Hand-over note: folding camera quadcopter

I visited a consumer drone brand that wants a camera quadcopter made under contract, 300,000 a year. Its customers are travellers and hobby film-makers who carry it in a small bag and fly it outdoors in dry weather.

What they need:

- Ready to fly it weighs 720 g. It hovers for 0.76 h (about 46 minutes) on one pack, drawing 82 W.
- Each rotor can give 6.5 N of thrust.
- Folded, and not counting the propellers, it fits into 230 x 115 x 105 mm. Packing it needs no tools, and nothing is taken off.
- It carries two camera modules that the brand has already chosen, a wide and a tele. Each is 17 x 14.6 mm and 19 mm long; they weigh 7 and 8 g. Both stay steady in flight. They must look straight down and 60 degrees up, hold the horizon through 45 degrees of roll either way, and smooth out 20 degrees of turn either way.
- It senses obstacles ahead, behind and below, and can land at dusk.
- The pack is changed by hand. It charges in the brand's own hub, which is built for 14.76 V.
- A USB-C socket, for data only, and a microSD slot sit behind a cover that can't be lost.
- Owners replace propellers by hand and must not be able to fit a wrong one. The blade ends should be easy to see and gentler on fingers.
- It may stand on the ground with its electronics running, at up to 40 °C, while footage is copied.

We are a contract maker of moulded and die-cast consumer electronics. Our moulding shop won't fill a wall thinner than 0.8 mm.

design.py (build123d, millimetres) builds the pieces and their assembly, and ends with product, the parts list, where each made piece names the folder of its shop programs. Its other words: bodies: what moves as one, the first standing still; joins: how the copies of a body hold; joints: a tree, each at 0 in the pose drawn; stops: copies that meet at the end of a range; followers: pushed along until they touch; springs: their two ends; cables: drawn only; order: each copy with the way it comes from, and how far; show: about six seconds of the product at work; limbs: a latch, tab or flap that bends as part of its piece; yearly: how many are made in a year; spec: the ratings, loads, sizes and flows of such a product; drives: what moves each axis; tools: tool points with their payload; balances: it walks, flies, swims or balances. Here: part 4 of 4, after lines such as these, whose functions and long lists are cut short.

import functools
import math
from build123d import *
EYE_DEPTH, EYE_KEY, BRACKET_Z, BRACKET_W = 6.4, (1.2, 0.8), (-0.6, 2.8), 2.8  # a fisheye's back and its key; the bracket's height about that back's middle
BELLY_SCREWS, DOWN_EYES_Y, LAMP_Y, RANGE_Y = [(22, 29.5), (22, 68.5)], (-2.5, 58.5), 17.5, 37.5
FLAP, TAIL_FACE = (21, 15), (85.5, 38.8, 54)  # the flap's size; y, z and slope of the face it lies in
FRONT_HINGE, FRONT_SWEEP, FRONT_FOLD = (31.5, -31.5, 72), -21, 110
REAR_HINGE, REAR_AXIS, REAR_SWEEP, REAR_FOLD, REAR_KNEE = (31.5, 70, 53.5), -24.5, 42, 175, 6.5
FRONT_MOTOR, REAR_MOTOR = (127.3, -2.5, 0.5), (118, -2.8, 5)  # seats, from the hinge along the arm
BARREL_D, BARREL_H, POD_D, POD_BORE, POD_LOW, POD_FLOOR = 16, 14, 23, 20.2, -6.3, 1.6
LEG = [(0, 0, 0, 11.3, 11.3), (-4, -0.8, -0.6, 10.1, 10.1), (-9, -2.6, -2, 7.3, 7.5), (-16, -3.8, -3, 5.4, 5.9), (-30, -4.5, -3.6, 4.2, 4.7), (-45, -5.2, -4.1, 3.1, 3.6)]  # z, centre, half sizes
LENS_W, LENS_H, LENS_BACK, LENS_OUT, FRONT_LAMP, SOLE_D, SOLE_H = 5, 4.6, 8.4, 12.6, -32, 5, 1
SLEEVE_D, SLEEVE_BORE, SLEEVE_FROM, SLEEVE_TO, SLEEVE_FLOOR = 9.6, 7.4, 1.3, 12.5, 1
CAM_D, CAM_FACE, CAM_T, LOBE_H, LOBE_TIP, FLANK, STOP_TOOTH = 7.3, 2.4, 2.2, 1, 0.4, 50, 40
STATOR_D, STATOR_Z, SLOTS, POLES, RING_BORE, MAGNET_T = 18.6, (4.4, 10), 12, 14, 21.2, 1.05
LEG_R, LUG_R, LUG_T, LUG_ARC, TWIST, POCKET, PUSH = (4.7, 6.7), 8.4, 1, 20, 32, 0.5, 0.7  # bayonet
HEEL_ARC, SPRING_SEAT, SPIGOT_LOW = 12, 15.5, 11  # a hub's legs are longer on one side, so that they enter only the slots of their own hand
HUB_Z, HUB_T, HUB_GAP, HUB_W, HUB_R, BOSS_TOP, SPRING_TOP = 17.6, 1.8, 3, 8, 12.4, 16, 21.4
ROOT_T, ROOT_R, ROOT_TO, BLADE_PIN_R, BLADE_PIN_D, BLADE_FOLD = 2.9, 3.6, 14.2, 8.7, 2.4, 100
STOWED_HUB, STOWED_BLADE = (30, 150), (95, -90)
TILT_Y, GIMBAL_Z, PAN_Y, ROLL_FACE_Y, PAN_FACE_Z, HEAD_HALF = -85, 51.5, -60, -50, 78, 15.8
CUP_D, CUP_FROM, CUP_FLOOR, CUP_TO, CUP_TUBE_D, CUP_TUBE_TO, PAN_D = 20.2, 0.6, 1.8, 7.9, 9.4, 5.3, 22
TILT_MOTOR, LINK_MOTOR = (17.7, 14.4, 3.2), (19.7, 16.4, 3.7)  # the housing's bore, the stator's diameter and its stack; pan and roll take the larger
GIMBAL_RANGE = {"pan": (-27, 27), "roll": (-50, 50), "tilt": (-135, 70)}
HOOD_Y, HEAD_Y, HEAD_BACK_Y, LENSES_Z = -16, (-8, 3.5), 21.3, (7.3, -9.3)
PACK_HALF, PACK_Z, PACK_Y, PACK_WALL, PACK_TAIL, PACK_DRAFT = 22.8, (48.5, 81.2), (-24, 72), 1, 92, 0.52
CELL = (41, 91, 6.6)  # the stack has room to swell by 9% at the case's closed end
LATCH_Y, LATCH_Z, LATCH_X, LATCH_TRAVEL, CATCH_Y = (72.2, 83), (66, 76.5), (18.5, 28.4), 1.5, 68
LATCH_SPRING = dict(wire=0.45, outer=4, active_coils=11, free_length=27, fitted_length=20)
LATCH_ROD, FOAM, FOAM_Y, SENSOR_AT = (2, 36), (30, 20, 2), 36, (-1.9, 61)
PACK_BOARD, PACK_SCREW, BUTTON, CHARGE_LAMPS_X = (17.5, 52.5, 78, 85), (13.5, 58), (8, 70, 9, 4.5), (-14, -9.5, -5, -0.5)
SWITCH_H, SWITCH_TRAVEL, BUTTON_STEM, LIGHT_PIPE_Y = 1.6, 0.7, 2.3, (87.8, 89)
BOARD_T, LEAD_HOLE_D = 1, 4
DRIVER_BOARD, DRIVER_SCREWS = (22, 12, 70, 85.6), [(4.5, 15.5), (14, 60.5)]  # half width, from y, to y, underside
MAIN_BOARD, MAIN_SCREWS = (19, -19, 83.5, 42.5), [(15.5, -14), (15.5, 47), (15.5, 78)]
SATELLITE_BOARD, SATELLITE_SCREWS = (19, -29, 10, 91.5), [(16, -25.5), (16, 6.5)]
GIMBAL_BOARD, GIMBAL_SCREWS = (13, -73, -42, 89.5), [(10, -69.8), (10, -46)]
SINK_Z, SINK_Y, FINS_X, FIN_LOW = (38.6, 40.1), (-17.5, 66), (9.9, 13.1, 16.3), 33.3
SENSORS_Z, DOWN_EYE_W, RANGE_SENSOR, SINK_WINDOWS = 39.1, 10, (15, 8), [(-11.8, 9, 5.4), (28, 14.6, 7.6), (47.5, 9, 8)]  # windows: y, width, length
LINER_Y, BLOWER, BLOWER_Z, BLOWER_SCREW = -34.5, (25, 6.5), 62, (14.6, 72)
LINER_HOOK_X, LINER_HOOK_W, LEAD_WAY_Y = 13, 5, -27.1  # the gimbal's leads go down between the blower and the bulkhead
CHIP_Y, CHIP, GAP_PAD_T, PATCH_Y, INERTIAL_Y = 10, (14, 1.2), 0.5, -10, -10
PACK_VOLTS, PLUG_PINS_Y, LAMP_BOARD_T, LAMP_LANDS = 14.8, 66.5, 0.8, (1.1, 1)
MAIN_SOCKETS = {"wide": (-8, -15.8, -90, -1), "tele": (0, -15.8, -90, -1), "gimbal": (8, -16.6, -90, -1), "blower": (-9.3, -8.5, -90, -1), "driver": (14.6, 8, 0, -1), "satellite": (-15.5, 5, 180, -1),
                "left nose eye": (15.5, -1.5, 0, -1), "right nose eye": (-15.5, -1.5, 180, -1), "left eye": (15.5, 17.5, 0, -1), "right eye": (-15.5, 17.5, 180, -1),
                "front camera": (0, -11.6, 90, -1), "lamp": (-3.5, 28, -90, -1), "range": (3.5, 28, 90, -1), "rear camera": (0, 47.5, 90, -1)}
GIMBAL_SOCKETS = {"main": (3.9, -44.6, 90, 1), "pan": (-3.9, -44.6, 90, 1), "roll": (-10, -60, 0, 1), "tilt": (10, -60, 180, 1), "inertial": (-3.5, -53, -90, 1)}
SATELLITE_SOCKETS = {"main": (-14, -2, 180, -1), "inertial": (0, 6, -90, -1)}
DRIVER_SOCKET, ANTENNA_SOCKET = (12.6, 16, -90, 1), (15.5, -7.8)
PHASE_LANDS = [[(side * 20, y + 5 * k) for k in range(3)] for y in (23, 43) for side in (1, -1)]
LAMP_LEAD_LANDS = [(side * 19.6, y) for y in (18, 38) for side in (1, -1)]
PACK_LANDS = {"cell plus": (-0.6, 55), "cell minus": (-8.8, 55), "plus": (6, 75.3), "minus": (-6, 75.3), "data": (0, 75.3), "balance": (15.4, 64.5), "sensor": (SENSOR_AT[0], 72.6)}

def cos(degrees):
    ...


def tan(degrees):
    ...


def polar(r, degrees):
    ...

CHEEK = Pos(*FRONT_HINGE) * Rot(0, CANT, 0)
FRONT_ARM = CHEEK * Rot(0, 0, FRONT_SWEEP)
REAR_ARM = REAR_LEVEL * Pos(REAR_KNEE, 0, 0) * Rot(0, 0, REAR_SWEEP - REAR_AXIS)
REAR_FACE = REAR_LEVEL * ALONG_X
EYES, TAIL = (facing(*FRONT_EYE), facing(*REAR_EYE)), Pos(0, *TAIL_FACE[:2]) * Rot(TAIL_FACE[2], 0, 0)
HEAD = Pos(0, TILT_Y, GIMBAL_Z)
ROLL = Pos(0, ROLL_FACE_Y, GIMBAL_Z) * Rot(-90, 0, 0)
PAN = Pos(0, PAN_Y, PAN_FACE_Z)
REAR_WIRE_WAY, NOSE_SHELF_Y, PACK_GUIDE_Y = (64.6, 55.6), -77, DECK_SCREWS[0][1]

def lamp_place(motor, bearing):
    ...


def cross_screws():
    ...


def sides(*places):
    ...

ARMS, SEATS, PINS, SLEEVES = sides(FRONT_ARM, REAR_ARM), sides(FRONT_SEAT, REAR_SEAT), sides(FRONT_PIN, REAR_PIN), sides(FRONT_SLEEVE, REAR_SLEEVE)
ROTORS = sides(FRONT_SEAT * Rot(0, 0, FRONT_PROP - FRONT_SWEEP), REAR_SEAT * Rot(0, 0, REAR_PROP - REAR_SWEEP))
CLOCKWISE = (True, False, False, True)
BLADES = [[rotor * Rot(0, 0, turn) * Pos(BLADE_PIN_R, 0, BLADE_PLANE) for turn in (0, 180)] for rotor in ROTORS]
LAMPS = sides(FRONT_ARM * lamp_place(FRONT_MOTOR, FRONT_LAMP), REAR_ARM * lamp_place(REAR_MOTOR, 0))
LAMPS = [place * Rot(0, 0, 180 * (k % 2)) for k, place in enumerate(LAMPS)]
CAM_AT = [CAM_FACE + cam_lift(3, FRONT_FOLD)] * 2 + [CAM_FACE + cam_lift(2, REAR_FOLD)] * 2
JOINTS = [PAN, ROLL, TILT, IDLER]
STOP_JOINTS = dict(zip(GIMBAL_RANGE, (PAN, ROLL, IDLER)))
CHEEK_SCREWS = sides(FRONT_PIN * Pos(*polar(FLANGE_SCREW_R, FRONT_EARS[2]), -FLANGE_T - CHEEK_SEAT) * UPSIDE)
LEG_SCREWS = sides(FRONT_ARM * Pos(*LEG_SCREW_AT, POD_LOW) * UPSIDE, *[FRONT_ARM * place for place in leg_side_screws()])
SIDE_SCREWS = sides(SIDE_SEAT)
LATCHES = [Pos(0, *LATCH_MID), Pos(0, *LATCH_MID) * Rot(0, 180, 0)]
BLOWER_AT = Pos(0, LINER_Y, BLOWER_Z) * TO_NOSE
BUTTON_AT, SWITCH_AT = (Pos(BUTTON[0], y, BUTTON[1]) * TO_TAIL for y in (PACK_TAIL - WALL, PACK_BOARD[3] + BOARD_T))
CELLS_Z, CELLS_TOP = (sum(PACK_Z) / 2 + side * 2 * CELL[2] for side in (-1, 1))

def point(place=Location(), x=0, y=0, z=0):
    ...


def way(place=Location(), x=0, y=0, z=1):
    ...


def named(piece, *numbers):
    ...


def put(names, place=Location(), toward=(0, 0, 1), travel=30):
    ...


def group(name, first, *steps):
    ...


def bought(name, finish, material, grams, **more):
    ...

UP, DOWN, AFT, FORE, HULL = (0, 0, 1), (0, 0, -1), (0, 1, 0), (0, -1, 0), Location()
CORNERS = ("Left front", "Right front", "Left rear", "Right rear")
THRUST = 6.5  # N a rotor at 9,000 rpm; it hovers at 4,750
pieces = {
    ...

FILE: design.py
    "Cell": bought("lithium-ion pouch cell 664191, 3.69 V, 4.24 Ah", "aluminium", "aluminium", 58),
    "Cell foam": bought("self-adhesive foam pad 30 x 20 x 2", "black foam", "foam", 0.1),
    "Cell thermistor": bought("NTC film thermistor 10 k, with leads", "#8a5a1c plastic", "plastic", 0.05),
}

bodies, joins, joints, stops, followers, springs, drives, order, folding = {"hull": []}, [], [], [], [], [], [], [], []
for k, corner in enumerate(CORNERS):
    n, front, hand, side = k + 1, k < 2, "CW" if CLOCKWISE[k] else "CCW", corner.split()[0]
    arm, rotor, cam_body, spin = f"{corner.lower()} arm", f"{corner.lower()} rotor", f"{corner.lower()} cam", f"{corner.lower()} propeller"
    beam, cover, leg = f"{corner} arm-1", f"{corner} arm cover-1", f"{side} {'leg' if front else 'foot'}-1"
    pin, cam = (f"{corner.split()[1].title()} {piece}-{k % 2 + 1}" for piece in ("hinge pin", "cam"))
    cap, bearings, hand_of = f"{hand} bell cap-{k // 2 + 1}", (2 * n - 1, 2 * n), 1 - 2 * (k % 2)
    one = lambda piece: f"{piece}-{n}"
    motor_screws = named("Motor screw", 3 * n - 2, 3 * n - 1, 3 * n)
    screws = named("Leg screw", n, n + 2, n + 4) if front else named("Cross screw", n - 2, n)
    sole, sleeve = (one("Sole"), one("Front hinge sleeve")) if front else (f"Heel pad-{n - 2}", f"Hinge sleeve-{n - 2}")
    bodies[arm] = [beam, cover, leg, sole, sleeve, *map(one, ("Lamp lens", "Lamp board", "Hinge spring", "Motor base", "Stator core", "Winding", "Lead sleeve")),
                   *named("Motor bearing outer", *bearings), *motor_screws, *screws, *[one("Leg antenna")] * front]
    bodies[cam_body] = [cam]
    bodies[rotor] = [cap, *map(one, ("Motor shaft", "Motor spacer", "Shaft clip", "Magnet ring", "Propeller spring")), *named("Motor bearing inner", *bearings)]
    hub, carrier = f"{corner.lower()} hub", f"{hand} hub-{k // 2 + 1}"
    bodies[hub] = [carrier, one("Hub cap"), *named("Blade pin", *bearings)]
    joins += [[cover, beam, "weld"], [sole, leg, "glue"], [one("Lamp board"), one("Lamp lens"), "glue"], [one("Lead sleeve"), one("Motor base"), "glue"], [one("Lamp lens"), beam, "glue"], [one("Stator core"), one("Motor base"), "glue"],
              [one("Magnet ring"), cap, "glue"], [one("Propeller spring"), cap, "glue"], [one("Motor shaft"), cap, "press"],
              *[[ring_, one("Motor base"), "press"] for ring_ in named("Motor bearing outer", *bearings)], *[[ring_, one("Motor shaft"), "press"] for ring_ in named("Motor bearing inner", *bearings)],
              *[[blade_pin, carrier, "stake"] for blade_pin in named("Blade pin", *bearings)],
              *([[one("Leg antenna"), leg, "glue"], [sleeve, beam, "press"]] if front else [[leg, beam, "snap"]])]

    # The spring holds the hub's lugs up in their pockets; the hub is pushed down to twist it off.
    # Its lowest coil is bonded in the bell's seat, so it stays on the motor when the propeller is off.
    joints.append({"name": hub, "type": "slide", "on": rotor, "moves": hub, "at": point(SEATS[k]), "axis": way(SEATS[k], *DOWN), "range": [0, HUB_Z - BOSS_TOP]})
    stops += [{"joint": hub, "at": end, "between": [carrier, cap]} for end in (0, HUB_Z - BOSS_TOP)]
    springs.append({"copy": one("Propeller spring"), "from": [rotor, point(SEATS[k], z=SPRING_SEAT)], "to": [hub, point(SEATS[k], z=SPRING_TOP)]})

    # The propeller: two blades, each free on its pin until it bears on the hub's boss.
    blade_steps, stowed = [], {spin: STOWED_HUB[k // 2] * hand_of}
    for j, place in enumerate(BLADES[k]):
        blade, tip, body = *(f"{hand} {piece}-{k // 2 * 2 + j + 1}" for piece in ("blade", "blade tip")), f"{corner.lower()} blade {j + 1}"
        bodies[body] = [blade, tip]
        joins.append([tip, blade, "overmould"])
        joints.append({"name": body, "type": "hinge", "on": hub, "moves": body, "at": point(place), "axis": way(place), "range": [-BLADE_FOLD, BLADE_FOLD], "holds_by": "load"})
        stops += [{"joint": body, "at": end, "between": [blade, carrier]} for end in (-BLADE_FOLD, BLADE_FOLD)]
        stowed[body] = STOWED_BLADE[j] * hand_of
        order.append(group(body, blade, put(tip, place, (1, 0, 0), 12)))
        blade_steps.append(put("@" + body, place, UP, 20))
    joints.insert(0, {"name": spin, "type": "hinge", "on": arm, "moves": rotor, "at": point(SEATS[k]), "axis": way(SEATS[k])})
    drives.append({"joint": spin, "by": [one("Stator core"), one("Magnet ring")], "rated": 0.045, "peak": 0.1, "speed": 54000})

    # The fold: the sprung cam rides over the pin's lobes and presses the sleeve's tooth against either stop.
    fold, travel = f"{corner.lower()} fold", FRONT_FOLD if front else REAR_FOLD
    joints.insert(0, {"name": fold, "type": "hinge", "on": "hull", "moves": arm, "at": point(PINS[k]), "axis": way(PINS[k], z=hand_of * (1 if front else -1)), "range": [0, travel],
                      "after": stowed, "holds_by": [cam, pin], "lifted": True})
    joints.append({"name": cam_body, "type": "slide", "on": arm, "moves": cam_body, "at": point(PINS[k]), "axis": way(PINS[k]), "range": [-0.1, LOBE_H]})
    stops += [{"joint": fold, "at": end, "between": [sleeve, pin]} for end in (0, travel)]
    followers.append({"joint": cam_body, "between": [cam, pin], "toward": -1})
    springs.append({"copy": one("Hinge spring"), "from": [arm, point(PINS[k], z=SLEEVE_TO - SLEEVE_FLOOR)], "to": [cam_body, point(PINS[k], z=CAM_AT[k] + CAM_T)]})
    folding.append({**stowed, fold: travel})

    seat, lower, upper = SEATS[k], *[[f"Motor bearing outer-{b}", f"Motor bearing inner-{b}"] for b in bearings]
    # No press force passes the balls. The upper bearing goes on the bare shaft by its inner ring, and into the base by its outer ring.
    # A flat punch presses both rings of the lower one while the anvil backs the tube and the shaft's tip. The bell goes on last, with the anvil under the shaft's lower end.
    order += [group(f"bell {n}", cap, put(one("Magnet ring"), seat, DOWN), put(one("Propeller spring"), seat, UP, 15)),
              group(f"spindle {n}", one("Motor shaft"), put(upper, seat, DOWN, 15)),
              group(f"motor {n}", one("Motor base"), put(f"@spindle {n}", seat, UP, 15), put(one("Motor spacer"), seat, DOWN, 10), put(lower, seat, DOWN, 10), put(one("Lead sleeve"), seat),
                    put([one("Stator core"), one("Winding")], seat), put(f"@bell {n}", seat), put(one("Shaft clip"), ROTORS[k], (-1, 0, 0), 16)),
              group(f"lamp {n}", one("Lamp lens"), put(one("Lamp board"), LAMPS[k], DOWN, 10)),
              group(f"leg {n}", leg, put(sole, seat, DOWN, 10), *[put(one("Leg antenna"), seat, UP, 55)] * front),
              group(f"arm {n}", beam, put(f"@motor {n}", seat), put(motor_screws, seat, DOWN), put(cover, ARMS[k], (0, hand_of, 0) if front else DOWN, 15), put(f"@lamp {n}", seat, DOWN, 12), put(f"@leg {n}", seat, DOWN, 40),
                    *[put(screw, place, UP, 12) for screw, place in zip(screws, LEG_SCREWS[k::2]) if front]),
              group(f"hinge {n}", pin, put(cam, PINS[k]), put(one("Hinge spring"), PINS[k]), put(sleeve, PINS[k]), put(one("Hinge clip"), PINS[k], (-1, 0, 0), 14)),
              group(f"propeller {n}", carrier, *blade_steps, put(one("Hub cap"), seat), put(named("Blade pin", *bearings), seat, UP, 12))]

for k, corner in enumerate(CORNERS[:2]):  # a rear arm is folded before the front one over it
    next(joint for joint in joints if joint["name"] == f"{corner.lower()} fold")["after"].update(folding[k + 2])

# Gimbal: each link carries the stator of the next, and is pressed on the shaft of its own.
links, housings = ("Pan arm-1", "Yoke-1", "Head body-1", "Head body-1"), ("Gimbal base-1", "Pan arm-1", "Yoke-1", "Yoke-1")
chain = ["hull", "pan", "roll", "tilt"]
bodies.update(pan=["Pan arm-1"], roll=["Yoke-1", "Yoke cover-1"], tilt=["Head body-1", "Head back-1", "Lens hood-1", "Cover glass-1", "Tele camera-1", "Wide camera-1", *named("Gimbal screw", 5, 6, 7, 8)])
gimbal_motors = [*[[f"Gimbal stator-{n}", f"Gimbal rotor-{n}"] for n in (1, 2)], ["Tilt stator-1", "Tilt rotor-1"], []]
lids, fitting, closing, capping = [[], ["Roll cap-1"], ["Gimbal cap-1"], ["Gimbal cap-2"]], [], [], []
for k, joint in enumerate(JOINTS):
    n, axis = k + 1, min(k, 2)
    kind, numbers, ways_in = ("Gimbal", (2 * n - 1, 2 * n), (DOWN, UP)) if k < 3 else ("Idler", (1,), (UP,))
    outers, inners = named(f"{kind} bearing outer", *numbers), named(f"{kind} bearing inner", *numbers)
    shaft, sleeve = (f"Gimbal shaft-{n}", f"Shaft sleeve-{n}") if k < 3 else ("Idler shaft-1", "Idler sleeve-1")
    stator, rotor, spacer, lid = gimbal_motors[k][:1], gimbal_motors[k][1:], [f"Gimbal spacer-{n}"] * (k < 3), lids[k]
    bodies[chain[axis]] += outers + stator + lid
    bodies[chain[axis + 1]] += inners + rotor + spacer + [shaft, sleeve]
    order.append(group(f"shaft {n}", shaft, put(sleeve, joint, UP, 14)))
    joins += [[shaft, links[k], "press"], [sleeve, shaft, "glue"], *[[c, shaft, "press"] for c in inners + rotor], *[[c, housings[k], "glue"] for c in outers + stator + lid]]
    bearings = [put([outer, inner], joint, side, 10) for outer, inner, side in zip(outers, inners, ways_in)]
    fitting.append([bearings[0], *[put(c, joint, UP, 10) for c in spacer], *bearings[1:], *[put(c, joint, UP, 10) for c in stator]])
    closing.append([*[put(c, joint, UP, 12) for c in rotor], put(f"@shaft {n}", joint, UP, 20)])
    capping += [put(c, joint, UP, 8) for c in lid]
stop_pins = []
for k, (name, joint) in enumerate(STOP_JOINTS.items()):
    pin = f"Stop pin-{k + 1}"
    joints.append({"name": name, "type": "hinge", "on": chain[k], "moves": name, "at": point(JOINTS[k]), "axis": way(joint), "range": list(GIMBAL_RANGE[name])})
    bodies[name].append(pin)
    joins.append([pin, links[k], "press"])
    stops += [{"joint": name, "at": end, "between": [pin, housings[k]]} for end in GIMBAL_RANGE[name]]
    stop_pins.append(put(pin, joint, UP, 14))
    # Torque goes with the stator's diameter squared and its stack. A side load of 1 g asks 0.010 N m of the pan motor.
    drives.append({"joint": name, "by": gimbal_motors[k], "rated": 0.012 if k < 2 else 0.008, "peak": 0.022 if k < 2 else 0.015, "speed": 100})

bodies.update({"blower": ["Blower wheel-1"], "left latch": ["Battery latch-1"], "right latch": ["Battery latch-2"], "button": ["Power button-1", "Switch plunger-1"],
               "battery": ["Battery case-1", "Battery cap-1", "Battery board-1", "Light pipe-1", "Battery socket-1", "Power switch-1", "Latch spring-1", "Latch rod-1", "Cell thermistor-1", *named("Cell foam", 1, 2), *named("Pack screw", 1, 2), *named("Cell", 1, 2, 3, 4)]})
joints += [{"name": "blower", "type": "hinge", "on": "hull", "moves": "blower", "at": point(BLOWER_AT), "axis": way(BLOWER_AT)},
           {"name": "battery", "type": "slide", "on": "hull", "moves": "battery", "at": point(HULL, 0, PACK_Y[1], sum(PACK_Z) / 2), "axis": way(HULL, *AFT), "range": [0, 120], "comes_out": True,
            "after": {"left latch": LATCH_TRAVEL, "right latch": LATCH_TRAVEL}, "holds_by": ["Battery latch-1", "Middle frame-1"]},
           {"name": "button", "type": "slide", "on": "battery", "moves": "button", "at": point(BUTTON_AT), "axis": way(BUTTON_AT, *DOWN), "range": [0, SWITCH_TRAVEL], "holds_by": "hand"},  # the switch's own dome returns it
           *[{"name": name, "type": "slide", "on": "battery", "moves": name, "at": point(place, LATCH_X[1]), "axis": way(place, -1, 0, 0), "range": [0, LATCH_TRAVEL]} for name, place in zip(("left latch", "right latch"), LATCHES)]]
drives.append({"joint": "blower", "by": ["Blower housing-1", "Blower wheel-1"], "rated": 0.0003, "peak": 0.0006, "speed": 60000})
stops += [{"joint": "battery", "at": 0, "between": ["Battery case-1", "Middle frame-1"]},
          {"joint": "button", "at": 0, "between": ["Power button-1", "Battery cap-1"]}, {"joint": "button", "at": SWITCH_TRAVEL, "between": ["Switch plunger-1", "Power switch-1"]},
          *[{"joint": name, "at": end, "between": [f"Battery latch-{n}", piece]} for n, name in ((1, "left latch"), (2, "right latch")) for end, piece in ((0, "Battery cap-1"), (LATCH_TRAVEL, "Battery case-1"))]]
springs.append({"copy": "Latch spring-1", **{end: [name, point(place, LATCH_SPRING["fitted_length"] / 2)] for end, name, place in zip(("from", "to"), ("left latch", "right latch"), LATCHES)}})
joins += [[a, b, "glue"] for a, b in [
    ("Top panel-1", "Upper shell-1"), ("Left shoulder-1", "Middle frame-1"), ("Right shoulder-1", "Middle frame-1"), ("Bay liner-1", "Middle frame-1"),
    *[(c, "Belly cover-1") for c in ("Belly pad-1", "Belly pad-2", "Port flap-1", "Range window-1", "Landing lens-1")],
    *[(c, "Heat sink-1") for c in ("Downward camera-1", "Downward camera-2", "Landing lamp-1", "Range sensor-1", "Gap pad-1")],
    *[(f"Fisheye camera-{n}", "Nose cap-1" if n < 3 else "Upper shell-1") for n in (1, 2, 3, 4)],
    ("Inertial pad-1", "Deck-1"), ("Inertial module-1", "Inertial pad-1"), ("Battery socket-1", "Battery cap-1"), *[(c, "Battery case-1") for c in named("Cell", 1, 2, 3, 4)], *zip(named("Cell", 1, 2, 3), named("Cell", 2, 3, 4)),
    ("Cell foam-1", "Cell-1"), ("Cell foam-2", "Cell-4"), ("Cell thermistor-1", "Cell-4"),
    ("Tele camera-1", "Head body-1"), ("Wide camera-1", "Head body-1"), ("Cover glass-1", "Lens hood-1"), ("Lens hood-1", "Head body-1"), ("Yoke cover-1", "Yoke-1"), ("Light pipe-1", "Battery cap-1"),
    *[(f"Fisheye camera-{n}", f"{'Front' if n < 3 else 'Rear'} vision bracket-1") for n in (1, 2, 3, 4)]]]
# The pack and the arm covers are welded by ultrasound, and drawn with their energy directors melted flat
joins += [["Battery cap-1", "Battery case-1", "weld"], ["Battery plug-1", "Driver board-1", "solder"], ["Processor-1", "Main board-1", "solder"], ["Data socket-1", "Main board-1", "solder"], ["Card slot-1", "Main board-1", "solder"], ["Patch antenna-1", "Satellite board-1", "solder"],
          ["Power switch-1", "Battery board-1", "solder"], *[[c, host, "snap"] for c in named("Damper", 1, 2, 3, 4) for host in ("Gimbal base-1", "Middle frame-1")]]

order += [
    group("hood", "Lens hood-1", put("Cover glass-1", HULL, AFT)),
    group("head", "Head body-1", put(["Tele camera-1", "Wide camera-1"], HULL, AFT), put("Head back-1", HULL, AFT), put(named("Gimbal screw", 5, 6, 7, 8), HULL, FORE), put("@hood", HULL, FORE)),
    group("yoke", "Yoke-1", *fitting[2], stop_pins[1]),
    group("pan arm", "Pan arm-1", *fitting[1], stop_pins[0]),
    # Pressed together from the base outward, so that the anvil stands under the pan arm's bare hub, and then in the empty fork. The leads are threaded before the caps go on.
    group("gimbal", "Gimbal base-1", *fitting[0], put(named("Damper", 1, 2, 3, 4)), put("@pan arm", HULL, DOWN), *closing[0], put("@yoke", HULL, FORE, 40), *closing[1],
          put("@head", HULL, FORE, 45), *closing[2], *fitting[3], *closing[3], stop_pins[2], *capping, {"put": ["Yoke cover-1"], "path": [way(z=16), way(y=-60, z=0)]}, put("Gimbal board-1"), put(named("Gimbal screw", 1, 2, 3, 4))),
    group("liner", "Bay liner-1", put(["Blower housing-1", "Blower wheel-1"], HULL, AFT), put(named("Board screw", 3, 4), HULL, AFT)),
    group("driver", "Driver board-1", put("Battery plug-1", HULL, DOWN)),
    group("satellite", "Satellite board-1", put("Patch antenna-1")),
    group("main", "Main board-1", put("Card slot-1"), put(["Processor-1", "Data socket-1"], HULL, DOWN)),
    group("sink", "Heat sink-1", put(["Downward camera-1", "Downward camera-2", "Landing lamp-1", "Range sensor-1"], HULL, DOWN), put("Gap pad-1")),
    group("belly", "Belly cover-1", put(["Belly pad-1", "Belly pad-2", "Range window-1", "Landing lens-1"], HULL, DOWN), put("Port flap-1")),
    group("nose", "Nose cap-1", *[put(f"Fisheye camera-{n}", eye, UP, 12) for n, eye in zip((1, 2), sides(EYES[0]))], put("Front vision bracket-1", HULL, DOWN)),
    group("top", "Upper shell-1", *[put(f"Fisheye camera-{n}", eye, UP, 12) for n, eye in zip((3, 4), sides(EYES[1]))], put("Rear vision bracket-1", HULL, DOWN), put("Top panel-1")),
    group("pack board", "Battery board-1", put(["Power switch-1", "Switch plunger-1"], HULL, AFT)),
    group("latches", "Battery latch-1", put("Latch rod-1", HULL, (-1, 0, 0)), put("Latch spring-1", HULL, (-1, 0, 0)), put("Battery latch-2", HULL, (-1, 0, 0))),
    group("pack cap", "Battery cap-1", put(["Power button-1", "Light pipe-1"], HULL, FORE), put("@pack board", HULL, FORE), put(named("Pack screw", 1, 2), HULL, FORE), put("Battery socket-1", HULL, FORE), put("@latches", HULL, FORE)),
    group("cells", "Cell-1", *map(put, named("Cell", 2, 3, 4)), put("Cell foam-1", HULL, DOWN), put(["Cell foam-2", "Cell thermistor-1"])),
    group("pack", "Battery case-1", put("@cells", HULL, AFT, 110), put("@pack cap", HULL, AFT)),
]
airframe = []
for k, side in ((2, "Left"), (3, "Right")):
    airframe += [put(f"@hinge {k + 1}", PINS[k]), put(named("Hinge screw", k + 3, k + 5), PINS[k]), put(f"Back screw-{k - 1}", PINS[k], DOWN, 15), put(f"{side} shoulder-1", PINS[k]), put(f"@arm {k + 1}", PINS[k]),
              *[put(f"Cross screw-{n}", sides(*cross_screws())[n - 1], UP, 10) for n in (k - 1, k + 1)]]
for k, cheek in enumerate(sides(CHEEK)):
    airframe += [put(f"@arm {k + 1}", cheek, (1, 0, 0)), put(f"@hinge {k + 1}", cheek, DOWN, 45), put(named("Hinge screw", k + 1, k + 3), cheek, DOWN)]
airframe += [
    put("@nose"), put(named("Shell screw", 5, 6), HULL, DOWN), put("@gimbal", HULL, DOWN, 70), put(named("Catch washer", 1, 2), HULL, DOWN, 12), put(named("Catch screw", 1, 2), HULL, DOWN, 12),
    put("@liner", HULL, UP, 60), put("Deck-1"), put(named("Deck screw", 1, 2, 3, 4)), put("Hinge tie-1"), put(named("Tie screw", 1, 2)), put("Inertial pad-1"), put("Inertial module-1"),
    put("@satellite"), put(named("Deck screw", 5, 6, 7, 8)), put("@driver"), put(named("Deck screw", 9, 10, 11, 12)),
    put("@top"), put(named("Shell screw", 1, 2, 3, 4), HULL, DOWN, 12), *[put(f"Shell screw-{7 + k}", place, UP, 12) for k, place in enumerate(SIDE_SCREWS)],
    # The hull is turned over. The leads from above are plugged in before the heat sink goes on, and the heat sink's own through its windows.
    put("@main", HULL, DOWN), put(named("Board screw", 1, 2), HULL, DOWN), put("@sink", HULL, DOWN), put(named("Heat sink screw", 1, 2, 3, 4), HULL, DOWN),
    put("@belly", HULL, DOWN), put(named("Belly screw", 1, 2, 3, 4), HULL, DOWN), put("Chin cover-1", HULL, DOWN, 45), put(named("Belly screw", 5, 6), HULL, DOWN),
    *[put(f"Cheek screw-{k + 1}", place) for k, place in enumerate(CHEEK_SCREWS)],
]
for k, rotor in enumerate(ROTORS):  # pushed down, twisted and let rise into the pockets; given as one helix
    airframe += [{"put": [f"@propeller {k + 1}"], "path": [way(rotor, z=-PUSH), way(rotor, z=22)], "at": point(rotor), "lead": PUSH * 360 / TWIST * (1 if CLOCKWISE[k] else -1)}]
pinched = {f"Battery latch-{n}": way(place, -LATCH_TRAVEL, 0, 0) for n, place in zip((1, 2), LATCHES)}
order += [group("airframe", "Middle frame-1", *airframe), {"put": ["@pack"]}, {**put("@airframe", HULL, FORE, 120), "aside": pinched}]


def cable(d, finish, *legs, side=1):
    """legs: (body, place, corners), each corner (x, y, z) or (x, y, z, bend radius). The bend that leads onto a new body crosses the joint."""
    corners = [(body, (place * Pos(*c[:3])).position, c[3] if len(c) > 3 else max(3.3 * d, 0.6)) for body, place, *run in legs for c in run]
    corners = [(body, Vector(side * p.X, p.Y, p.Z), r) for body, p, r in corners]
    heads = [(b[1] - a[1]).normalized() for a, b in zip(corners, corners[1:])]
    through = [(*corners[0][:2], heads[0])]
    for before, (body, p, r), u, v in zip(corners, corners[1:], heads, heads[1:]):
        reach = max(r * tan(u.get_angle(v) / 2), 0.3)
        through += [(before[0], p - u * reach, u), (body, p + v * reach, v)]
    through.append((*corners[-1][:2], heads[-1]))
    return {"d": d, "finish": finish, "through": [[body, point(HULL, *p), way(HULL, *u)] for body, p, u in through]}


def mouth(socket, board_z, depth=1.0, across=0.0):
    """A point straight in front of a plug, and where the lead enters it."""
    x, y, bearing, side = socket
    place = Pos(x, y, board_z + BOARD_T / 2 + side * 1.5) * Rot(0, 0, bearing)
    return [tuple((place * Pos(depth + out, across, 0)).position) for out in (1.6, 0)]


def onto_land(x, y, start):
    """From the loom along the shell's side, down onto the driver board."""
    return [(*start, LOOM_Z), (x, y, LOOM_Z), (x, y, DRIVER_BOARD[3] + BOARD_T)]


def round_the_pin(r, start, end, z):
    """The corner of a bend that follows a hinge's barrel from one bearing to another."""
    return *polar(r / cos((end - start) / 2), (start + end) / 2), z, 0.93 * r


def in_bundle(lane, *run):
    """One lead of a bundle that follows the corners (body, x, y, z); lane is its place (x, y) in the pan shaft."""
    points, offset, legs = [Vector(c[1:]) for c in run], Vector(*lane), []
    heads = [(b - a).normalized() for a, b in zip([points[0] + Vector(UP), *points], points)]
    for (body, *_), p, u, v in zip(run, points, heads, heads[1:] + heads[-1:]):
        mitre = offset - u * (offset.dot(u + v) / u.dot(u + v))
        offset = mitre - v * mitre.dot(v)
        legs.append((body, HULL, tuple(p + mitre)))
    return legs


WIRE, RED, RIBBON = "black rubber", "red rubber", "#8a5a1c plastic"
PHASE_D, LAMP_WIRE_D, COAX_D, FLEX_T, LOOM_Z, FLANK_X, FRONT_WRAP, REAR_WRAP = 0.9, 0.5, 0.8, 0.15, 90.2, 23.7, 7.1, 5.75
MAIN_Z, GIMBAL_BOARD_Z, SATELLITE_Z = MAIN_BOARD[3], GIMBAL_BOARD[3], SATELLITE_BOARD[3]

# Rails. Pack: four cells in series, 14.8 V (12 to 17), 34 A at the peak, through the battery board's 40 A fuse and its two switches in the plus line, in AWG 16 to the blade connector and the driver board.
#   The power button wakes the cell monitor, which feeds the gauge and works the switches. Minus is never switched, so pack and aircraft share the ground of their data line.
#   The driver board makes 3.3 V, 2 A for its controllers and the arm lamps. It feeds the main board through a 3 A fuse, a plug of 3 A a contact and AWG 24: 1.4 A in flight and 2.3 A at the peak, at 12 V.
#   The main board makes 5 V, 4 A (processor 1 A, radio 0.4, landing lamp 0.2, blower 0.1) and 3.3 V, 2 A (cameras 0.7 A, vision 0.5, logic and card 0.3).
#   The gimbal board takes the pack's voltage from the main board, 1.1 A at the peak on six contacts, and makes 5 V, 4 A for its motors (2.3 A at their peak) and 3.3 V, 0.1 A for logic and sensors.
# Rotor motors, 2.2 A each in a hover and 8 A at their peak: a sensorless bridge on the driver board, whose shunt cuts it off at 20 A; three AWG 24 wires through the arm and its hinge. Arm lamps: the same controllers, two wires each.
# Gimbal motors, 0.6 A each and 1.1 A at their peak, with two Hall sensors each: a driver each on the gimbal board, four contacts a phase, leads through the hollow shafts.
# The head's inertial sensor: a lead through the idler to the gimbal's controller. Both cameras: a micro-coax lead each through the idler, and on to the main board.
# Fisheyes, downward cameras, range sensor and landing lamp: ribbons to the main board. Leg antennas: coax to the radio on the main board.
# Inertial module: a ribbon to the satellite board, and on to the main board. Blower: two wires to a transistor on the main board.
# There is no brake and no stop button: the flight controller stops the bridges, and the pack's switches cut the supply.
cables = []

for k, side in enumerate((1, -1)):
    # Front arm: each wire has its lane in the channel, and its level round the hinge.
    arm, lamp = f"{CORNERS[k].lower()} arm", FRONT_ARM * lamp_place(FRONT_MOTOR, FRONT_LAMP)

    def front_run(y, z, level):
        return [(arm, FRONT_ARM, (115.8, y, z), (38, y, z), (FRONT_WRAP, -3.4, level), round_the_pin(FRONT_WRAP, 0, 35, level)),
                ("hull", FRONT_ARM, round_the_pin(FRONT_WRAP, 35, 95, level), round_the_pin(FRONT_WRAP, 95, 130, level))]

    def up_the_flank(level, x):
        return (FLANK_X, level - 26, FRONT_HINGE[2] + level + 1), (x, level - 26, LOOM_Z)
    for j, (x, y) in enumerate(PHASE_LANDS[0]):
        window, lane = (FRONT_MOTOR[0] - 7.3, FRONT_MOTOR[1] + 1.2 * (j - 1)), 22.3 + 1.1 * j
        cables.append(cable(PHASE_D, WIRE, (arm, FRONT_ARM, (*window, FRONT_MOTOR[2] + STATOR_Z[0] - 0.9), (*window, -4.4)), *front_run(-6.6 + 1.05 * j, -4.4, j - 0.8),
                            ("hull", HULL, *up_the_flank(j - 0.8, lane), *onto_land(x, y, (lane, y - 6))), side=side))
    for j, finish in enumerate((RED, WIRE)):
        (x, y), level, lane = LAMP_LEAD_LANDS[0], 1.95 + 0.55 * j, 21 + 0.6 * j
        land = (side * LAMP_LANDS[0] * (1 - 2 * j), LAMP_LANDS[1])
        cables.append(cable(LAMP_WIRE_D, finish, (arm, lamp, (*land, LENS_BACK - LAMP_BOARD_T), (land[0], 0.4, 2)), *front_run(-5 - 0.7 * j, -3.2, level),
                            ("hull", HULL, *up_the_flank(level, lane), *onto_land(x, y + 1.5 * j - 0.75, (lane, y - 5))), side=side))
    x, y = FRONT_MOTOR[0] + LEG[-1][1], FRONT_MOTOR[1] + LEG[-1][2]
    cables.append(cable(COAX_D, "grey rubber", (arm, FRONT_ARM, (x, y, POD_LOW - 17.7), (x + 0.3, y, -3.2)), *front_run(-6.6, -3.2, -1.7),
                        ("hull", HULL, (21.8, -27, FRONT_HINGE[2] - 1), (21.8, -27, 45.3), (22.4, -19, 45.3), (22.4, ANTENNA_SOCKET[1], MAIN_Z - 1.5), (*ANTENNA_SOCKET, MAIN_Z - 1.5)), side=side))

    # Rear arm: the wires make half a turn under the sleeve. The 18 that the fold unwinds slide through the wall, and swell the bow in the pocket between it and the battery.
    arm, lamp = f"{CORNERS[k + 2].lower()} arm", REAR_ARM * lamp_place(REAR_MOTOR, 0)

    def rear_run(y, z, level, rise):
        return [(arm, REAR_ARM, (100, y, z - 1), (15, y, z)), (arm, REAR_FACE, (7.3, z + 0.5, 8), round_the_pin(REAR_WRAP, 0, -45, level)[:3]),
                ("hull", REAR_FACE, round_the_pin(REAR_WRAP, -45, -135, level), round_the_pin(REAR_WRAP, -135, -172, level)[:3]),
                ("hull", HULL, (FLANK_X, REAR_WIRE_WAY[0], REAR_WIRE_WAY[1] + 2.5), (FLANK_X, rise - 4, 68, 8), (FLANK_X, rise, 82, 8), (FLANK_X, rise, LOOM_Z))]
    for j, (x, y) in enumerate(PHASE_LANDS[2]):
        window = REAR_MOTOR[0] - 7.3, REAR_MOTOR[1] + 1.1 * (j - 0.6)
        cables.append(cable(PHASE_D, WIRE, (arm, REAR_ARM, (*window, REAR_MOTOR[2] + STATOR_Z[0] - 0.9), (*window, -1)), *rear_run(1.1 * (j - 1), 0, 0.92 * j - 0.1, 61 + 1.1 * j),
                            ("hull", HULL, *onto_land(x, y, (FLANK_X + 1 - 0.5 * j, y + 4))), side=side))
    for j, finish in enumerate((RED, WIRE)):
        (x, y), land = LAMP_LEAD_LANDS[2], (side * LAMP_LANDS[0] * (1 - 2 * j), LAMP_LANDS[1])
        cables.append(cable(LAMP_WIRE_D, finish, (arm, lamp, (*land, LENS_BACK - LAMP_BOARD_T), (*land, -4)), *rear_run(0.7 * j, -1.1, -1.3 + 0.55 * j, 59.4 + 0.7 * j),
                            ("hull", HULL, *onto_land(x, y + 1.5 * j - 0.75, (FLANK_X + 1.8, y + 4))), side=side))

    # Fisheyes: the ribbons leave under the brackets, and go down beside the battery.
    end = mouth(MAIN_SOCKETS["left nose eye"], MAIN_Z)[1]
    cables.append(cable(FLEX_T, RIBBON, ("hull", EYES[0], (2.8, 0, -EYE_DEPTH), (2.8, 0, -EYE_DEPTH - 2)), ("hull", HULL, (23, -66, 92), (23, -61, 97), (25.6, end[1], 97), (25.6, end[1], 86), (23.1, end[1], 80), (23.1, *end[1:]), end), side=side))
    end = mouth(MAIN_SOCKETS["left eye"], MAIN_Z)[1]
    cables.append(cable(FLEX_T, RIBBON, ("hull", EYES[1], (1.6, 0, -EYE_DEPTH), (1.6, 0, -EYE_DEPTH - 2)), ("hull", HULL, (23.1, 69, 86.4), (23.1, end[1], 87), (23.1, *end[1:]), end), side=side))

for j, finish in enumerate((RED, WIRE, "white rubber", "white rubber")):  # driver board to main board, pin to like pin; they pass the deck's post one above the other
    start, end = mouth(DRIVER_SOCKET, DRIVER_BOARD[3], 3.3, 1.5 * j - 2.25)[1], mouth(MAIN_SOCKETS["driver"], MAIN_Z, 3.3, 2.25 - 1.5 * j)[1]
    y, z = start[1] - 3, start[2] + 1.1 * (j - 1.5)
    cables.append(cable(PHASE_D, finish, ("hull", HULL, start, (start[0], y, z), (23.3, y + 0.3 - j, z), (23.3, *end[1:]), end)))
for j, finish in enumerate((RED, WIRE)):
    end = mouth(MAIN_SOCKETS["blower"], MAIN_Z, 2.4, 0.6 - 1.2 * j)[1]
    cables.append(cable(LAMP_WIRE_D, finish, ("hull", HULL, (end[0] - 2, LINER_Y + 3, BLOWER_Z - BLOWER[0] / 2), (end[0] - 2, LINER_Y + 3, end[2] - 0.6), (end[0] - 2, -17, end[2] - 0.6), end)))
for name, start in (("front camera", DOWN_EYES_Y[0] - DOWN_EYE_W / 2), ("rear camera", DOWN_EYES_Y[1] - DOWN_EYE_W / 2), ("lamp", LAMP_Y + 3.6), ("range", RANGE_Y - RANGE_SENSOR[1] / 2)):
    front, end = mouth(MAIN_SOCKETS[name], MAIN_Z, 0.2)
    cables.append(cable(FLEX_T, RIBBON, ("hull", HULL, (end[0], start, SINK_Z[0] - 1), (*front[:2], SINK_Z[0] - 1), front, end)))
for lane in (-0.6, 0.6):  # between the boards, supply and signals lie side by side
    start, end = mouth(GIMBAL_SOCKETS["main"], GIMBAL_BOARD_Z, across=-lane)[::-1], mouth(MAIN_SOCKETS["gimbal"], MAIN_Z, across=lane)[1]
    x = start[0][0]
    cables.append(cable(0.3, RIBBON, ("hull", HULL, start[0], (x, -38, start[0][2] + 1), (x, -33, 86), (x, LEAD_WAY_Y, 86), (x, LEAD_WAY_Y, end[2]), (end[0], -21, end[2]), end)))
    start, end = mouth(SATELLITE_SOCKETS["main"], SATELLITE_Z, 4.4, lane)[::-1], mouth(MAIN_SOCKETS["satellite"], MAIN_Z, across=lane)[1]
    cables.append(cable(FLEX_T, RIBBON, ("hull", HULL, *start, (-20, end[1], 84), (-23.3, end[1], 84), (-23.3, *end[1:]), end)))
front, end = mouth(SATELLITE_SOCKETS["inertial"], SATELLITE_Z, 4.4)
cables.append(cable(FLEX_T, RIBBON, ("hull", HULL, (0, INERTIAL_Y + 7.5, 87), (0, front[1], 87), front, end)))

# The gimbal's leads cross each joint on its axis, in shafts lined to 3 across, which the five of the pan shaft fill to 46%. Their plugs sit on paddles 2.3 wide and are threaded end on.
# A camera's lead is 16 micro-coax of AWG 46, a motor's 7 wires, the inertial sensor's 6; they lie loose at the bends, and each lead is drawn as one strand
CAMERA_LEAD_D, MOTOR_LEAD_D, SENSOR_LEAD_D, ARCH_Z, BACK_Y, FORK_Y = 1, 0.9, 0.75, 95, ROLL_FACE_Y + 9.6, TILT_Y + 27.8
STATOR_LEAD_Z = CUP_FLOOR + 0.9
through_pan = [("hull", 0, PAN_Y, ARCH_Z), ("pan", 0, PAN_Y, PAN_FACE_Z - 7.6), ("pan", 0, BACK_Y, PAN_FACE_Z - 7.6)]
through_roll = [*through_pan, ("pan", 0, BACK_Y, GIMBAL_Z), ("roll", 0, FORK_Y, GIMBAL_Z)]
along_fork = lambda side: [("roll", side * 12.6, FORK_Y, GIMBAL_Z), ("roll", side * 20.4, TILT_Y + 18.3, GIMBAL_Z)]
through_idler = [*through_roll, *along_fork(-1), ("roll", -21.6, TILT_Y, GIMBAL_Z), ("tilt", -11.4, TILT_Y, GIMBAL_Z)]


def from_socket(name):
    front, end = mouth(GIMBAL_SOCKETS[name], GIMBAL_BOARD_Z, 0)
    return "hull", HULL, end, (*front[:2], ARCH_Z)


end = mouth(GIMBAL_SOCKETS["pan"], GIMBAL_BOARD_Z, 0)[1]
cables += [cable(MOTOR_LEAD_D, WIRE, ("hull", HULL, end, (end[0], -38.6, end[2], 2), (0, -38.6, 87, 2)), ("hull", PAN, (0, 11.3, 9, 2), (0, 11.3, STATOR_LEAD_Z, 2), (0, LINK_MOTOR[1] / 2, STATOR_LEAD_Z))),
           cable(MOTOR_LEAD_D, WIRE, from_socket("roll"), *in_bundle((0, 1), *through_pan), ("pan", ROLL, (0, -11.6, 8, 2), (0, -11.6, STATOR_LEAD_Z, 2), (0, -LINK_MOTOR[1] / 2, STATOR_LEAD_Z))),
           cable(MOTOR_LEAD_D, WIRE, from_socket("tilt"), *in_bundle((0.9, 0.3), *through_roll, *along_fork(1)), ("roll", HEAD, (HEAD_HALF + STATOR_LEAD_Z, 12, 0), (HEAD_HALF + STATOR_LEAD_Z, TILT_MOTOR[1] / 2, 0))),
           cable(SENSOR_LEAD_D, WIRE, from_socket("inertial"), *in_bundle((-0.9, 0.3), *through_idler), ("tilt", HEAD, (-8.5, 1, -3.6)))]
for name, lane, z in (("wide", (-0.52, -0.72), -2.6), ("tele", (0.52, -0.72), 1.5)):
    x, end = 2 * lane[0], mouth(MAIN_SOCKETS[name], MAIN_Z)[1]
    down_the_bulkhead = "hull", HULL, end, (end[0], -20, end[2]), (x, LEAD_WAY_Y, end[2]), (x, LEAD_WAY_Y, 87.6), (x, -34, 87.6), (x, -44, ARCH_Z + 1.5)
    cables.append(cable(CAMERA_LEAD_D, "grey rubber", down_the_bulkhead, *in_bundle(lane, *through_idler), ("tilt", HEAD, (-8.5, -1, z))))

# Inside the pack: the cells' tabs, 8 wide, welded in series with their balance wires; the leads to the board and on to the socket; the thermistor's pair.
# All leads are soldered to the board before it goes into the cap. Those to the cells lie in a loop across the pack, so that the cap stands 20 off while they are welded to the tabs.
TAB_Y, TABS_Z, BOARD_FACE = PACK_Y[0] + PACK_WALL + CELL[1] + 3, [CELLS_Z + (k + 0.5) * CELL[2] for k in range(4)], PACK_BOARD[3]
on_pack = lambda name, dz=0, off=0: (PACK_LANDS[name][0], BOARD_FACE - off, PACK_LANDS[name][1] + dz)
for k, (low, high) in enumerate(zip(TABS_Z, TABS_Z[1:])):
    x, z = 12 * (-1) ** (k + 1), 61.5 + k
    cables += [cable(0.3, "steel", ("battery", HULL, (x, TAB_Y, low), (x, TAB_Y + 1.3, low), (x, TAB_Y + 1.3, high), (x, TAB_Y, high))),
               cable(LAMP_WIRE_D, "white rubber", ("battery", HULL, (1.1 * x, TAB_Y, high), (1.1 * x, TAB_Y + 3, high), (-16, TAB_Y + 3.6, z), (-16, TAB_Y + 9, z), on_pack("balance", 1.6 * (k - 1), 4), on_pack("balance", 1.6 * (k - 1))))]
cables += [cable(1.8, RED, ("battery", HULL, (10, TAB_Y, TABS_Z[0]), (7, TAB_Y + 2.2, 52.5, 3), (-15, TAB_Y + 2.2, 52.5, 3), (-15, TAB_Y + 8.6, 52.5, 3), (*on_pack("cell plus", -2.5, 5.4), 3), on_pack("cell plus"))),
           cable(1.8, WIRE, ("battery", HULL, (10, TAB_Y, TABS_Z[3]), (3, TAB_Y + 2.2, 72, 3), (3, TAB_Y + 2.2, 58, 3), (14, TAB_Y + 2.2, 58, 3), (14, TAB_Y + 8.6, 58, 3), (*on_pack("cell minus", 2.5, 5.4), 3), on_pack("cell minus")))]
for name, d, finish in (("plus", 1.7, RED), ("minus", 1.7, WIRE), ("data", 0.6, "white rubber")):
    x, y, z = on_pack(name)
    cables.append(cable(d, finish, ("battery", HULL, (x, y, z), (x, y - 6.5, z), (x, y - 6.5, PACK_Z[1]))))
for dx in (-0.7, 0.7):
    x, y, z = on_pack("sensor")
    cables.append(cable(0.3, WIRE, ("battery", HULL, (x + dx, SENSOR_AT[1] + 3, CELLS_TOP + 0.3), (x + dx, TAB_Y + 1.5, CELLS_TOP + 0.3), (dx - 15, TAB_Y + 4, CELLS_TOP - 1), (x + dx, y - 3, z), (x + dx, y, z))))


def spinning(turns):
    return {f"{corner.lower()} propeller": 360 * turns * (-1 if cw else 1) for corner, cw in zip(CORNERS, CLOCKWISE)}


product = {
    "name": "Folding camera quadcopter",
    "yearly": 300000,
    "balances": True,
    "pieces": pieces,
    "bodies": bodies,
    "joins": joins,
    "joints": joints,
    "stops": stops,
    "followers": followers,
    "springs": springs,
    "limbs": [{"name": "port flap", "of": "Port flap-1", "box": [[-12, 0.3 - FLAP[1] / 2, -4], [12, 9, 4]], "at": point(TAIL, 0, -FLAP[1] / 2, -0.3), "axis": way(TAIL, -1, 0, 0), "range": [0, 90]}],
    "drives": drives,
    "tools": [{"on": "Lens hood-1", "at": point(HEAD, y=HOOD_Y), "payload_kg": 0}],
    "cables": cables,
    "order": order,
    "show": [{"move": {**spinning(3), "tilt": -80, "blower": 1080}, "seconds": 1.2, "steady": True},
             {"move": {**spinning(6), "tilt": 30, "pan": 25, "blower": 2160}, "seconds": 1.2, "steady": True},
             {"move": {**spinning(9), "tilt": -20, "pan": -25, "roll": 35, "blower": 3240}, "seconds": 1.2, "steady": True},
             {"move": {**spinning(11), "tilt": 0, "pan": 0, "roll": 0, "blower": 3960}, "seconds": 1},
             {"move": {name: angle + spinning(11).get(name, 0) for fold in folding for name, angle in fold.items() if "fold" not in name}, "seconds": 0.8},
             *[{"move": {name: angle for fold in pair for name, angle in fold.items() if "fold" in name}, "seconds": 1} for pair in (folding[2:], folding[:2])]],
    "spec": {"grams": 720, "volts": 14.76, "watts": 82, "run_hours": 0.76,
             "loads": [{"on": bodies[f"{corner.lower()} hub"][0], "newtons": THRUST, "way": way(seat)} for corner, seat in zip(CORNERS, SEATS)]},
}
